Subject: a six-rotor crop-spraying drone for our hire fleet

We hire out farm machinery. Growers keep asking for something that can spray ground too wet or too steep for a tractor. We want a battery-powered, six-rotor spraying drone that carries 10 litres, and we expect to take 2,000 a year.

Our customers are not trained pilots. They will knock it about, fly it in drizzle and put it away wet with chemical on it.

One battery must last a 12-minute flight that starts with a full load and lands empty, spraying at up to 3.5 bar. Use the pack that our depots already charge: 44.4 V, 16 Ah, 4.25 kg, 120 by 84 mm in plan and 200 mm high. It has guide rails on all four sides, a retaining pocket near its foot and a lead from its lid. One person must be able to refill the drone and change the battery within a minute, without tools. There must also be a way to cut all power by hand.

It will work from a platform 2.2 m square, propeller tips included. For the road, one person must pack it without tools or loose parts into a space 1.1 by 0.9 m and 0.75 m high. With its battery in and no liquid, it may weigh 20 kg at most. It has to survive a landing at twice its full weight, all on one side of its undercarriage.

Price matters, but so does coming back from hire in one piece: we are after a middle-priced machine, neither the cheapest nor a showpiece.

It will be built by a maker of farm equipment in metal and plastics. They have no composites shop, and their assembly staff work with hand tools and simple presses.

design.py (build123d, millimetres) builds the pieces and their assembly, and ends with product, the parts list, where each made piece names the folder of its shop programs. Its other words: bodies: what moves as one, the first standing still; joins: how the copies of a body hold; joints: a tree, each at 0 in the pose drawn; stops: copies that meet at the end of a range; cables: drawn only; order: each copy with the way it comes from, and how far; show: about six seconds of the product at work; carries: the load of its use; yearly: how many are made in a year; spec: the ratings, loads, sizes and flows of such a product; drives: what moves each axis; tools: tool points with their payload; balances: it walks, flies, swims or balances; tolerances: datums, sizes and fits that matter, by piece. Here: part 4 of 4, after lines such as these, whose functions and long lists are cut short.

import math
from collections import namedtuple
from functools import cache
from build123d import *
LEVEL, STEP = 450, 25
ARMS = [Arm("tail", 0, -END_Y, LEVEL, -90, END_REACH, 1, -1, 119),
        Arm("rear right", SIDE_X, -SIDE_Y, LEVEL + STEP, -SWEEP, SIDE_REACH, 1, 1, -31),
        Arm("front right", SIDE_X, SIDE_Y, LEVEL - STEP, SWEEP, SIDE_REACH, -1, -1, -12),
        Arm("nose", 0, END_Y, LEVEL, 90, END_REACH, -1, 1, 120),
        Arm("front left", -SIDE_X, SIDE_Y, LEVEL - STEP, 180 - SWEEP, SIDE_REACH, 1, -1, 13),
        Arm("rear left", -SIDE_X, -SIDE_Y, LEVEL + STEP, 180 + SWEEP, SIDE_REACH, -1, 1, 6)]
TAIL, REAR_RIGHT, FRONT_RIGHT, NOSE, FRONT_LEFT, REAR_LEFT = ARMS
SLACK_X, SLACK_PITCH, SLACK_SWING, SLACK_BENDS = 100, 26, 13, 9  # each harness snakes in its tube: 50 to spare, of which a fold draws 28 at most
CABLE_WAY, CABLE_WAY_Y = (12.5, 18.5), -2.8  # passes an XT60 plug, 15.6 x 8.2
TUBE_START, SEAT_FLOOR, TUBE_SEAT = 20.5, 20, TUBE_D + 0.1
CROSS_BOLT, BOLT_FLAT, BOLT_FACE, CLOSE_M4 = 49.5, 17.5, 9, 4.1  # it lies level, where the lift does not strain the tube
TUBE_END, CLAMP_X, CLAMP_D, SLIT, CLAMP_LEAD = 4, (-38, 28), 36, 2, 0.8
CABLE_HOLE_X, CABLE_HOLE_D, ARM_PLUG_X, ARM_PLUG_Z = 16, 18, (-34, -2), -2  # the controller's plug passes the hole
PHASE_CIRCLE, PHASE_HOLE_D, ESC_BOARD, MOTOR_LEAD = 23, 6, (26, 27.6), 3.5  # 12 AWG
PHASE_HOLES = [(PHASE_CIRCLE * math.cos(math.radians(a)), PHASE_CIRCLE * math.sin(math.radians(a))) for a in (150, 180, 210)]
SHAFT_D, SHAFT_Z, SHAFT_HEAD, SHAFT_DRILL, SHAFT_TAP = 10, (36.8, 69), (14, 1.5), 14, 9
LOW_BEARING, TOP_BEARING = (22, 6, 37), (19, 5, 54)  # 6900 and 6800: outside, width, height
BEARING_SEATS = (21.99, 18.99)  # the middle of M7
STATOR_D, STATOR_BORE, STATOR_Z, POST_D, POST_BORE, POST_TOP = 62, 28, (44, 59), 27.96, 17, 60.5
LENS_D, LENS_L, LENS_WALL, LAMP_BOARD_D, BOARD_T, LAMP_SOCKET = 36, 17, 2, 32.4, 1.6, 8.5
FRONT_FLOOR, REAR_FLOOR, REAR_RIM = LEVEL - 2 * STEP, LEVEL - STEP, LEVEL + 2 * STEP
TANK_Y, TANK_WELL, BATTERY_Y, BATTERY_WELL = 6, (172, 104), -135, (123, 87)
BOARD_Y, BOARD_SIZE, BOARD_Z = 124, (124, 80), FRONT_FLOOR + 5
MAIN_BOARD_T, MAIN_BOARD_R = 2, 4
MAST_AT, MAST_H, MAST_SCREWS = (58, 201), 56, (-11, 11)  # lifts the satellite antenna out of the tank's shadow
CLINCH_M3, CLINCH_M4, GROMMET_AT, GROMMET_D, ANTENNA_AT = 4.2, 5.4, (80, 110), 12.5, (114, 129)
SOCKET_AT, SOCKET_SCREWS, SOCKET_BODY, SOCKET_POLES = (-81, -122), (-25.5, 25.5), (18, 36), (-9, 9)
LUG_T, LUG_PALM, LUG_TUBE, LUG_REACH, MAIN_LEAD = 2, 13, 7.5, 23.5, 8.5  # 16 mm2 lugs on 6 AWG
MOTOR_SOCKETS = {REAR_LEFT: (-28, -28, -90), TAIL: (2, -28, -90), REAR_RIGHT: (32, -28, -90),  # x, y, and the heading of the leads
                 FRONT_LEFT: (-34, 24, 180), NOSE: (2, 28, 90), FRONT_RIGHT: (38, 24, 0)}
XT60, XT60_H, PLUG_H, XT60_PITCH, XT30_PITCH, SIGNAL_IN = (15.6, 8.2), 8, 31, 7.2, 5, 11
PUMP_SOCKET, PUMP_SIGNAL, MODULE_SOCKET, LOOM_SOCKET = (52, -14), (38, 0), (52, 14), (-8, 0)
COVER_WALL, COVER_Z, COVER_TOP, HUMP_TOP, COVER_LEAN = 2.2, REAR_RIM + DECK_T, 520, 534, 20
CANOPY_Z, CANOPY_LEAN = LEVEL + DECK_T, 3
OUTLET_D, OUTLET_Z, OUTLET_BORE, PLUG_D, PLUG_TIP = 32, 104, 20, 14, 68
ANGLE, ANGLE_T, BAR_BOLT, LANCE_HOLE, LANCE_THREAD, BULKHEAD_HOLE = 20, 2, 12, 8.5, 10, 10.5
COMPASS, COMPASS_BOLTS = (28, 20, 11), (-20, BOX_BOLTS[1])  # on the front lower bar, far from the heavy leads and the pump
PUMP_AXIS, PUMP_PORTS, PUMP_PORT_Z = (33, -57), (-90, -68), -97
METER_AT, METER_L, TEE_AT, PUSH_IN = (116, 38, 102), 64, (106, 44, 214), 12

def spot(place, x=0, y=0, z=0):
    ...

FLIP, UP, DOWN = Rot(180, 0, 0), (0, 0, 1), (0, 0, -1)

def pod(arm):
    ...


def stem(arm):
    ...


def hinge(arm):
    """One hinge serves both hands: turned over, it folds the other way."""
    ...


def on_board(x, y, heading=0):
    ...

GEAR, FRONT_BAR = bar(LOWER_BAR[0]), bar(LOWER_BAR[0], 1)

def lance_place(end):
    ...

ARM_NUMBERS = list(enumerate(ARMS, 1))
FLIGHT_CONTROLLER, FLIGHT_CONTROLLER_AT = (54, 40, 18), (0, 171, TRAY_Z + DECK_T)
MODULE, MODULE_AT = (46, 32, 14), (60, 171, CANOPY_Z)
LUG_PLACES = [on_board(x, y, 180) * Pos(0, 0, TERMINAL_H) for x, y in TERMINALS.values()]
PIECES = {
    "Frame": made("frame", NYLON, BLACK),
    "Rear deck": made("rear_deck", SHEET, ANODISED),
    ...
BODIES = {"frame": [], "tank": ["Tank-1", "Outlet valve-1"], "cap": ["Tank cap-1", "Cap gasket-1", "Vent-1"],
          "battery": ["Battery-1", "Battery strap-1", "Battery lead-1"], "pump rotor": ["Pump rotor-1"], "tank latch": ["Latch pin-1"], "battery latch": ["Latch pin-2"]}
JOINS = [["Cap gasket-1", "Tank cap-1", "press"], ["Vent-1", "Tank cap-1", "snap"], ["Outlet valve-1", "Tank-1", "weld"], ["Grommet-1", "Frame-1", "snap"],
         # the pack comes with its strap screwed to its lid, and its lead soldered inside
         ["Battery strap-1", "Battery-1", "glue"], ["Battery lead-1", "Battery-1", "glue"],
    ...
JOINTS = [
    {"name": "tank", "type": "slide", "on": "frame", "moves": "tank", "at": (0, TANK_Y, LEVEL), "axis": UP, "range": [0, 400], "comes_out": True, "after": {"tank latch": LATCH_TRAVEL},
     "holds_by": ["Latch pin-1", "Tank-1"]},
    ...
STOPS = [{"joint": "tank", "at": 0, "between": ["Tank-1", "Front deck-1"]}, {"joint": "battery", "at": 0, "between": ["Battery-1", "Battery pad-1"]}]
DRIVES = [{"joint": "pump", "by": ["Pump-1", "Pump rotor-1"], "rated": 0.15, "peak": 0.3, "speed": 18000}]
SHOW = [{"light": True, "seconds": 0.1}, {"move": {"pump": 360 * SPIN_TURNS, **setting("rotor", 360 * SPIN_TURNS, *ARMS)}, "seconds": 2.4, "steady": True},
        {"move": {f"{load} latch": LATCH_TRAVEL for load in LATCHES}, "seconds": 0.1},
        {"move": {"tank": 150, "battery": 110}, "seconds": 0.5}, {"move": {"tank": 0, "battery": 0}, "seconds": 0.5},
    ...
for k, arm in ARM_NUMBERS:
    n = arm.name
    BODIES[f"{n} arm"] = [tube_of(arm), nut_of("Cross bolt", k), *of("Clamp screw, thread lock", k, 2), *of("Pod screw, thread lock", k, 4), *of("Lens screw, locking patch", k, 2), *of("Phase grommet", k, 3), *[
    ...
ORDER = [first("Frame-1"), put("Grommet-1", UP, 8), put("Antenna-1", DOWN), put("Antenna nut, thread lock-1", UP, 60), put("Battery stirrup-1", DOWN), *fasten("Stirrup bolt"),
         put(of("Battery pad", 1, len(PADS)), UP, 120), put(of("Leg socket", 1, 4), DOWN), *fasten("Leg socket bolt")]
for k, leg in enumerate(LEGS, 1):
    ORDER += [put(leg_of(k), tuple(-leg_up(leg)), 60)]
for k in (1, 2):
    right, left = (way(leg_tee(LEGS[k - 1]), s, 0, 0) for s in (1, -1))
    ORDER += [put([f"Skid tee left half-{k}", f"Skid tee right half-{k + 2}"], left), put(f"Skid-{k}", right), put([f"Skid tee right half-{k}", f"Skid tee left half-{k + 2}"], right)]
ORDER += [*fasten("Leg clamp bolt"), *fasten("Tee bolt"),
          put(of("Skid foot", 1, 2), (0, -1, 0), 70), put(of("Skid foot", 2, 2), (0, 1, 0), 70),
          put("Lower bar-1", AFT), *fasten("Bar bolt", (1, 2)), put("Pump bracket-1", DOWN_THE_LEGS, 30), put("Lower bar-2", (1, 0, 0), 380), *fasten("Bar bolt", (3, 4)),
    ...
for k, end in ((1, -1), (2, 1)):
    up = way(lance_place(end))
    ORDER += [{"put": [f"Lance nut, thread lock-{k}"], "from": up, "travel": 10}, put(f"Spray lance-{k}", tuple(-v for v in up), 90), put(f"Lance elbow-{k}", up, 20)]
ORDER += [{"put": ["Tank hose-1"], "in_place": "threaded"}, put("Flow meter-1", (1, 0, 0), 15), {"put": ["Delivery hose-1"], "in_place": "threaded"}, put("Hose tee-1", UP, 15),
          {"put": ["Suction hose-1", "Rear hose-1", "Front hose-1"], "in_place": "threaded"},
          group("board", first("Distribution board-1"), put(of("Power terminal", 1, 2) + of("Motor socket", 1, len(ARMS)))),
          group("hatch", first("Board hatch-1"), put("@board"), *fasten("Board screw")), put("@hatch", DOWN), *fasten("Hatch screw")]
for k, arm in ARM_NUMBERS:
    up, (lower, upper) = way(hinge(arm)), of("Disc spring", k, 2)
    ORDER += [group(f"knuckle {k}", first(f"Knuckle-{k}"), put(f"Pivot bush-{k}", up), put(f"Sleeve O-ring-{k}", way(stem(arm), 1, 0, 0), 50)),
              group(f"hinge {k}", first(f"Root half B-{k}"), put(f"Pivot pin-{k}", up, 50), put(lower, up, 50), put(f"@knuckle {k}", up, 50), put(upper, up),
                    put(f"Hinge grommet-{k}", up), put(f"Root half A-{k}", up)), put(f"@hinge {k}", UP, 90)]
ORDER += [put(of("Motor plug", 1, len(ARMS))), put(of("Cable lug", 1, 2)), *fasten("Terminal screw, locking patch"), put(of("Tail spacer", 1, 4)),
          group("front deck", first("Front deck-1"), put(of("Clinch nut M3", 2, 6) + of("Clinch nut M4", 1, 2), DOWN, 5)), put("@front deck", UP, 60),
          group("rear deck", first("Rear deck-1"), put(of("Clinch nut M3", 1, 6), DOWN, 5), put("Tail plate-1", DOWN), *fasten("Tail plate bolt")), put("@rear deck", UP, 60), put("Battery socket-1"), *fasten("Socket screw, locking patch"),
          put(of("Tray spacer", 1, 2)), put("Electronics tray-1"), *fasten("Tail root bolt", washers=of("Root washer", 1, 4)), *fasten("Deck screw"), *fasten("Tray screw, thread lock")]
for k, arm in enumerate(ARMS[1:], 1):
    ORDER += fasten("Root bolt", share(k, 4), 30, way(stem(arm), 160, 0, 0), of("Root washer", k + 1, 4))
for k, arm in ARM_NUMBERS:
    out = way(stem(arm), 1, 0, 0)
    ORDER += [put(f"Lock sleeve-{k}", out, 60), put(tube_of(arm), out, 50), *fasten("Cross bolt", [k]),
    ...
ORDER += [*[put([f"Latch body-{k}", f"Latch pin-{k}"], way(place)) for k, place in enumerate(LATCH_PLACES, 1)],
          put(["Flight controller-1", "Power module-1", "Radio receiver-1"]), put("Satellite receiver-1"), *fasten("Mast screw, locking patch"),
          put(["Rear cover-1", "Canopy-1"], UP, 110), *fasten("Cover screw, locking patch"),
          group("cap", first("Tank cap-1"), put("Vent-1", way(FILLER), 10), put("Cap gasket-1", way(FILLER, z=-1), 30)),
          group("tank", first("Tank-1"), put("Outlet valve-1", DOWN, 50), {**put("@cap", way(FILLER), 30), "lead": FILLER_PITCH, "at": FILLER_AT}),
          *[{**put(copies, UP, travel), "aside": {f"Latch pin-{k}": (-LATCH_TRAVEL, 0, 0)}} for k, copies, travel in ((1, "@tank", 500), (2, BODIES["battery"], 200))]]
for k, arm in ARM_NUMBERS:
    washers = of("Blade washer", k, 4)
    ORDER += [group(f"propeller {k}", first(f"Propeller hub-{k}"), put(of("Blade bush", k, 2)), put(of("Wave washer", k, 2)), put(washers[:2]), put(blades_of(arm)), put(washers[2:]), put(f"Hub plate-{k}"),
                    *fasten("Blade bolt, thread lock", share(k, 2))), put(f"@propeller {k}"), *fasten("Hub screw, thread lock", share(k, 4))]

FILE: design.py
# ---- electrics

LANE_Z = BOARD_Z + MAIN_BOARD_T + PLUG_H - MOTOR_LEAD


def cable(d, colour, corners, body="frame", sag=0):
    """A cable that runs straight between bends of 3.3 diameters, or that curves over the share sag of each run. A corner is a point, or (body, point)."""
    corners = [(c[0], Vector(c[1])) if isinstance(c[0], str) else (body, Vector(c)) for c in corners]
    runs = [b[1] - a[1] for a, b in zip(corners, corners[1:])]
    through = [[corners[0][0], corners[0][1], runs[0].normalized()]]
    for (on, corner), before, after in zip(corners[1:], runs, runs[1:]):
        back = max(3.3 * d * math.tan(math.radians(before.get_angle(after)) / 2), 1, sag * min(before.length, after.length))
        through += [[on, corner - before.normalized() * back, before.normalized()], [on, corner + after.normalized() * back, after.normalized()]]
    through += [[corners[-1][0], corners[-1][1], runs[-1].normalized()]]
    return {"d": d, "finish": f"{colour} rubber", "through": [[on, tuple(p), tuple(w)] for on, p, w in through]}


def rising(x, y, z):
    """From a socket of the distribution board straight up."""
    return [(x, BOARD_Y + y, BOARD_Z + MAIN_BOARD_T), (x, BOARD_Y + y, z)]


def flipped(points):
    return [(-x, y, z) for x, y, z in points]


def beside(points, left, lift):
    """A line that keeps this far to the left of the points, and above them."""
    corners = [Vector(p) for p in points]
    sides = [Vector(UP).cross(b - a).normalized() for a, b in zip(corners, corners[1:])]
    return [tuple(p + (m + n) * (left / (1 + m.dot(n))) + Vector(0, 0, lift)) for p, m, n in zip(corners, [sides[0], *sides], [*sides, sides[-1]])]


SIDE_LANE = [(96, 68, LANE_Z), (96, -46, LANE_Z), (71, -97, LANE_Z)]
ROUTES = {TAIL: [(MOTOR_SOCKETS[TAIL][0], 68, LANE_Z), *SIDE_LANE, (71, -150, 458), (71, -187.5, 458), (30, -187.5, LEVEL), (0, -187.5, LEVEL)],
          REAR_RIGHT: [(MOTOR_SOCKETS[REAR_RIGHT][0], 76, LANE_Z), (106, 76, LANE_Z), (106, -56, LANE_Z), (88, -98, LANE_Z), (82, -126, 468), spot(hinge(REAR_RIGHT), -72)],
          REAR_LEFT: [(MOTOR_SOCKETS[REAR_LEFT][0], 68, LANE_Z), *flipped(SIDE_LANE), (-71, -126, 468), spot(hinge(REAR_LEFT), -79)],
          FRONT_RIGHT: [(52, 148, LANE_Z), spot(hinge(FRONT_RIGHT), -66)],
          FRONT_LEFT: [(-48, 148, LANE_Z), spot(hinge(FRONT_LEFT), -66)],
          NOSE: [(MOTOR_SOCKETS[NOSE][0], 172, LANE_Z), (0, 192, LEVEL)]}

def harness(arm):
    socket, on = on_board(*MOTOR_SOCKETS[arm]), f"{arm.name} arm"
    cap = (XT60[1] / 2 + 1, PLUG_H - MOTOR_LEAD)
    in_body = [spot(socket, cap[0], 0, cap[1]), *ROUTES[arm], spot(hinge(arm), -42), spot(hinge(arm), -28, CABLE_WAY_Y)]
    slack = [(SLACK_X + k * SLACK_PITCH, SLACK_SWING * (-1) ** k) for k in range(SLACK_BENDS)]
    in_arm = [spot(hinge(arm), SEAT_FLOOR, CABLE_WAY_Y), *[spot(stem(arm), CROSS_BOLT + x, 0, -8) for x in (-8, 8)],
              *[spot(stem(arm), x, y, ARM_PLUG_Z) for x, y in ((SLACK_X - 20, 0), *slack, (slack[-1][0] + 20, 0))]]
    cables = []
    for d, colour, side, lift in ((MOTOR_LEAD, "red", 1, 0), (MOTOR_LEAD, "black", -1, 0), (1.8, "white", 0, 2.3)):
        pin, line = side * XT60_PITCH / 2, beside(in_body + in_arm, side * (MOTOR_LEAD / 2 + 0.1), lift)
        start = [spot(socket, cap[0], pin, cap[1])] if side else [spot(socket, x, 0, z) for x, z in ((-SIGNAL_IN, 0), (-SIGNAL_IN, PLUG_H + 2), (cap[0], PLUG_H + 2))]
        cables.append(cable(d, colour, [*start, *line[1:len(in_body)], *[(on, p) for p in (*line[len(in_body):], spot(pod(arm), ARM_PLUG_X[0], pin, ARM_PLUG_Z))]]))
        cables.append(cable(d, colour, [spot(pod(arm), x, pin, z) for x, z in ((ARM_PLUG_X[1], ARM_PLUG_Z), (CABLE_HOLE_X, ARM_PLUG_Z), (CABLE_HOLE_X, ESC_BOARD[0]))], on))
    cables += [cable(MOTOR_LEAD, "black", [spot(pod(arm), x, y, z) for z in (ESC_BOARD[0] - 3, STATOR_Z[0] - 2.5)], on) for x, y in PHASE_HOLES]
    x = CABLE_HOLE_X + 5
    cables += [cable(1.2, colour, [spot(pod(arm), a, y, z) for a, z in ((x, ESC_BOARD[0]), (x, LAMP_SOCKET), (CLAMP_X[1], LAMP_SOCKET))], on) for colour, y in (("red", 1.3), ("black", -1.3))]
    return cables


def battery_lead(lug, colour, risen, z, pole):
    """The two leads lie one on the other, so that their fields cancel. risen: where the lead reaches its height z."""
    (x, y, low), lane, under = spot(lug, LUG_REACH, 0, LUG_TUBE / 2), -108, (SOCKET_AT[0], SOCKET_AT[1] + pole)
    return cable(MAIN_LEAD, colour, [(x, y, low), (lane, y, low), (lane, risen, z), (lane, -56, z), (*under, z), (*under, COVER_Z - 12)])


def pump_lead(colour, d, start, dx):
    x, y = GROMMET_AT[0] + dx[0], GROMMET_AT[1] + dx[1]
    hang = [(x, y, 330), *[(a + dx[0], b + dx[1], c + dx[1]) for a, b, c in ((104, 70, 278), (176, 60, 272), (186, 46, 190), (120, 10, 168), (106, -60, 200))]]
    return cable(d, colour, [*rising(*start, LANE_Z + 2 + dx[1]), (x, y, LANE_Z + 2 + dx[1]), *hang, *[spot(GEAR, -88 + dx[0], a, 24 + dx[1]) for a in (-25, 0)]], sag=0.45)


SOCKETS_Z, SOCKETS_Y = FLIGHT_CONTROLLER_AT[2] + FLIGHT_CONTROLLER[2] / 2, FLIGHT_CONTROLLER_AT[1] + FLIGHT_CONTROLLER[1] / 2 - 1.5
MODULE_X, MODULE_Z = MODULE_AT[0] - MODULE[1] / 2 + 1.5, CANOPY_Z + MODULE[2] / 2


def to_controller(x, z):
    return [(x, 197, z), (x, 197, SOCKETS_Z), (x, SOCKETS_Y, SOCKETS_Z)]


# Rails:
#   44.4 V, 85 A in loaded hover, 155 A with all motors at rated torque and top speed, 310 A in bursts of 3 s: battery > anti-spark socket, 180 A and 400 A peak
#     > two 6 AWG silicone leads > M8 terminals, 350 A > distribution board. Pulling the battery's plug cuts everything; the radio disarms the motors.
#   5 V, 3 A: power module, on a fused outlet of the board > flight controller > radio and satellite receivers and compass. A coaxial lead joins the radio and its antenna.
#   12 V, 60 mA: each speed controller > its lamp board.
# Each rotor, 26 A rated and 52 A peak: XT60 socket of the board > two 12 AWG leads through hinge and tube > in-line XT60 > 80 A speed controller
#   > three 12 AWG phase leads with bullet plugs, 28 A rated and 57 A peak > stator.
#   Its throttle: flight controller > loom > board > two-core signal lead. No encoder or brake: the controller reads the phases.
# Pump: fused outlet of the board, 2 A, and a signal lead > pump controller > three-core lead > pump. Flow meter: three-core lead > pump controller.
# Signal leads and the outlets' leads are drawn to their sockets, without their plugs. The arms' harnesses are twisted and wear a braided sleeve; their slack
# serves the fold, and lets the in-line plug be drawn out. All leads of the distribution board have 100 to spare, so that it comes down with its hatch for service
CABLES = [
    battery_lead(LUG_PLACES[0], "red", 92, LANE_Z + MAIN_LEAD + 0.2, SOCKET_POLES[1]), battery_lead(LUG_PLACES[1], "black", 70, LANE_Z, SOCKET_POLES[0]),
    *[lead for arm in ARMS for lead in harness(arm)],
    cable(2.2, "black", [*rising(*LOOM_SOCKET, 444), (9, 160, 444), *to_controller(9, 444)]),
    *[cable(1.8, colour, [*rising(MODULE_SOCKET[0] + s * XT30_PITCH / 2, MODULE_SOCKET[1], 444), (12, 180 + 1.5 * s, 444), (12, 180 + 1.5 * s, MODULE_Z), (MODULE_X, 180 + 1.5 * s, MODULE_Z)])
      for colour, s in (("red", 1), ("black", -1))],
    *[cable(1.2, colour, [(s * MODULE_X, y, MODULE_Z), (s * 22, y, MODULE_Z), *to_controller(s * x, MODULE_Z + 6)])
      for s in (1, -1) for colour, x, y in (("red", 2.4, 184), ("black", 4, 185.6), ("white", 5.6, 187.2))],
    cable(1.4, "black", [(*ANTENNA_AT, FRONT_FLOOR + 6), (*ANTENNA_AT, 447), (60, 168, 447), (-12, 180, 447), (-12, 180, MODULE_Z), (-MODULE_X, 180, MODULE_Z)]),
    cable(1.8, "black", [*[(x, MAST_AT[1], CANOPY_Z + MAST_H + 4) for x in (MAST_AT[0] - 19, 16)], (16, MAST_AT[1], SOCKETS_Z), (16, SOCKETS_Y, SOCKETS_Z)]),
    pump_lead("black", 2.2, (PUMP_SOCKET[0] - XT30_PITCH / 2, PUMP_SOCKET[1]), (-1.3, -0.7)), pump_lead("red", 2.2, (PUMP_SOCKET[0] + XT30_PITCH / 2, PUMP_SOCKET[1]), (1.3, -0.7)),
    pump_lead("black", 1.8, PUMP_SIGNAL, (-1, 1.5)),
    cable(1.8, "black", [*[spot(FRONT_BAR, 0, y, 6) for y in (BAR_BOLT - COMPASS[1] / 2, -24)], *[(GROMMET_AT[0] + 1, GROMMET_AT[1] + 1.5, z) for z in (330, 441)],
                         (GROMMET_AT[0], 152, 441), *to_controller(12.5, 441)]),
    cable(3.5, "black", [spot(GEAR, *p) for p in ((-20, 26, 22), (-20, 40, 22), (-30, 38, -12), (-30, PUMP_AXIS[0], PUMP_AXIS[1] + 25))]),
    cable(2.5, "black", [(*METER_AT[:2], METER_AT[2] + 13), (*METER_AT[:2], 146), (104, -50, 186), spot(GEAR, -78, -25, 14), spot(GEAR, -78, 0, 14)]),
]

product = {
    "name": "Agricultural spraying hexacopter drone, 10 litres",
    "yearly": 2000,
    "pieces": PIECES,
    "bodies": BODIES,
    "joins": JOINS,
    "joints": JOINTS,
    "stops": STOPS,
    "drives": DRIVES,
    "tools": [{"on": "Tank-1", "at": (0, TANK_Y, OUTLET_Z), "payload_kg": 10}],
    "balances": True,
    "cables": CABLES,
    "order": ORDER,
    "show": SHOW,
    "tolerances": {"Motor shaft": {"features": [{"at": (SHAFT_D / 2, 0, TOP_BEARING[2]), "size": "js6", "ra": 0.8}]},
                   "Motor base": {"features": [{"at": (d / 2, 0, z + width / 2), "size": "JS7"} for d, (_, width, z) in zip(BEARING_SEATS, (LOW_BEARING, TOP_BEARING))]}},
    "carries": [{"on": ["Tank-1"], "newtons": 100}],
    "spec": {"grams": 16300,
             "volts": 44.4, "watts": 3750, "run_hours": 0.2,  # hovering with a full tank; it draws half of that once the tank is empty
             "use": "outdoor, wet", "rpm": 3900,
             "loads": [{"on": f"Pod clamp-{k}", "newtons": 120, "way": UP, "at": spot(pod(arm))} for k, arm in ARM_NUMBERS[:2]],
             "flows": [{"of": "water", "bar": 3.5, "in": (0, TANK_Y, OUTLET_Z - 10), "out": spot(lance_place(end), z=-80), "bore": 3} for end in (-1, 1)]},
}
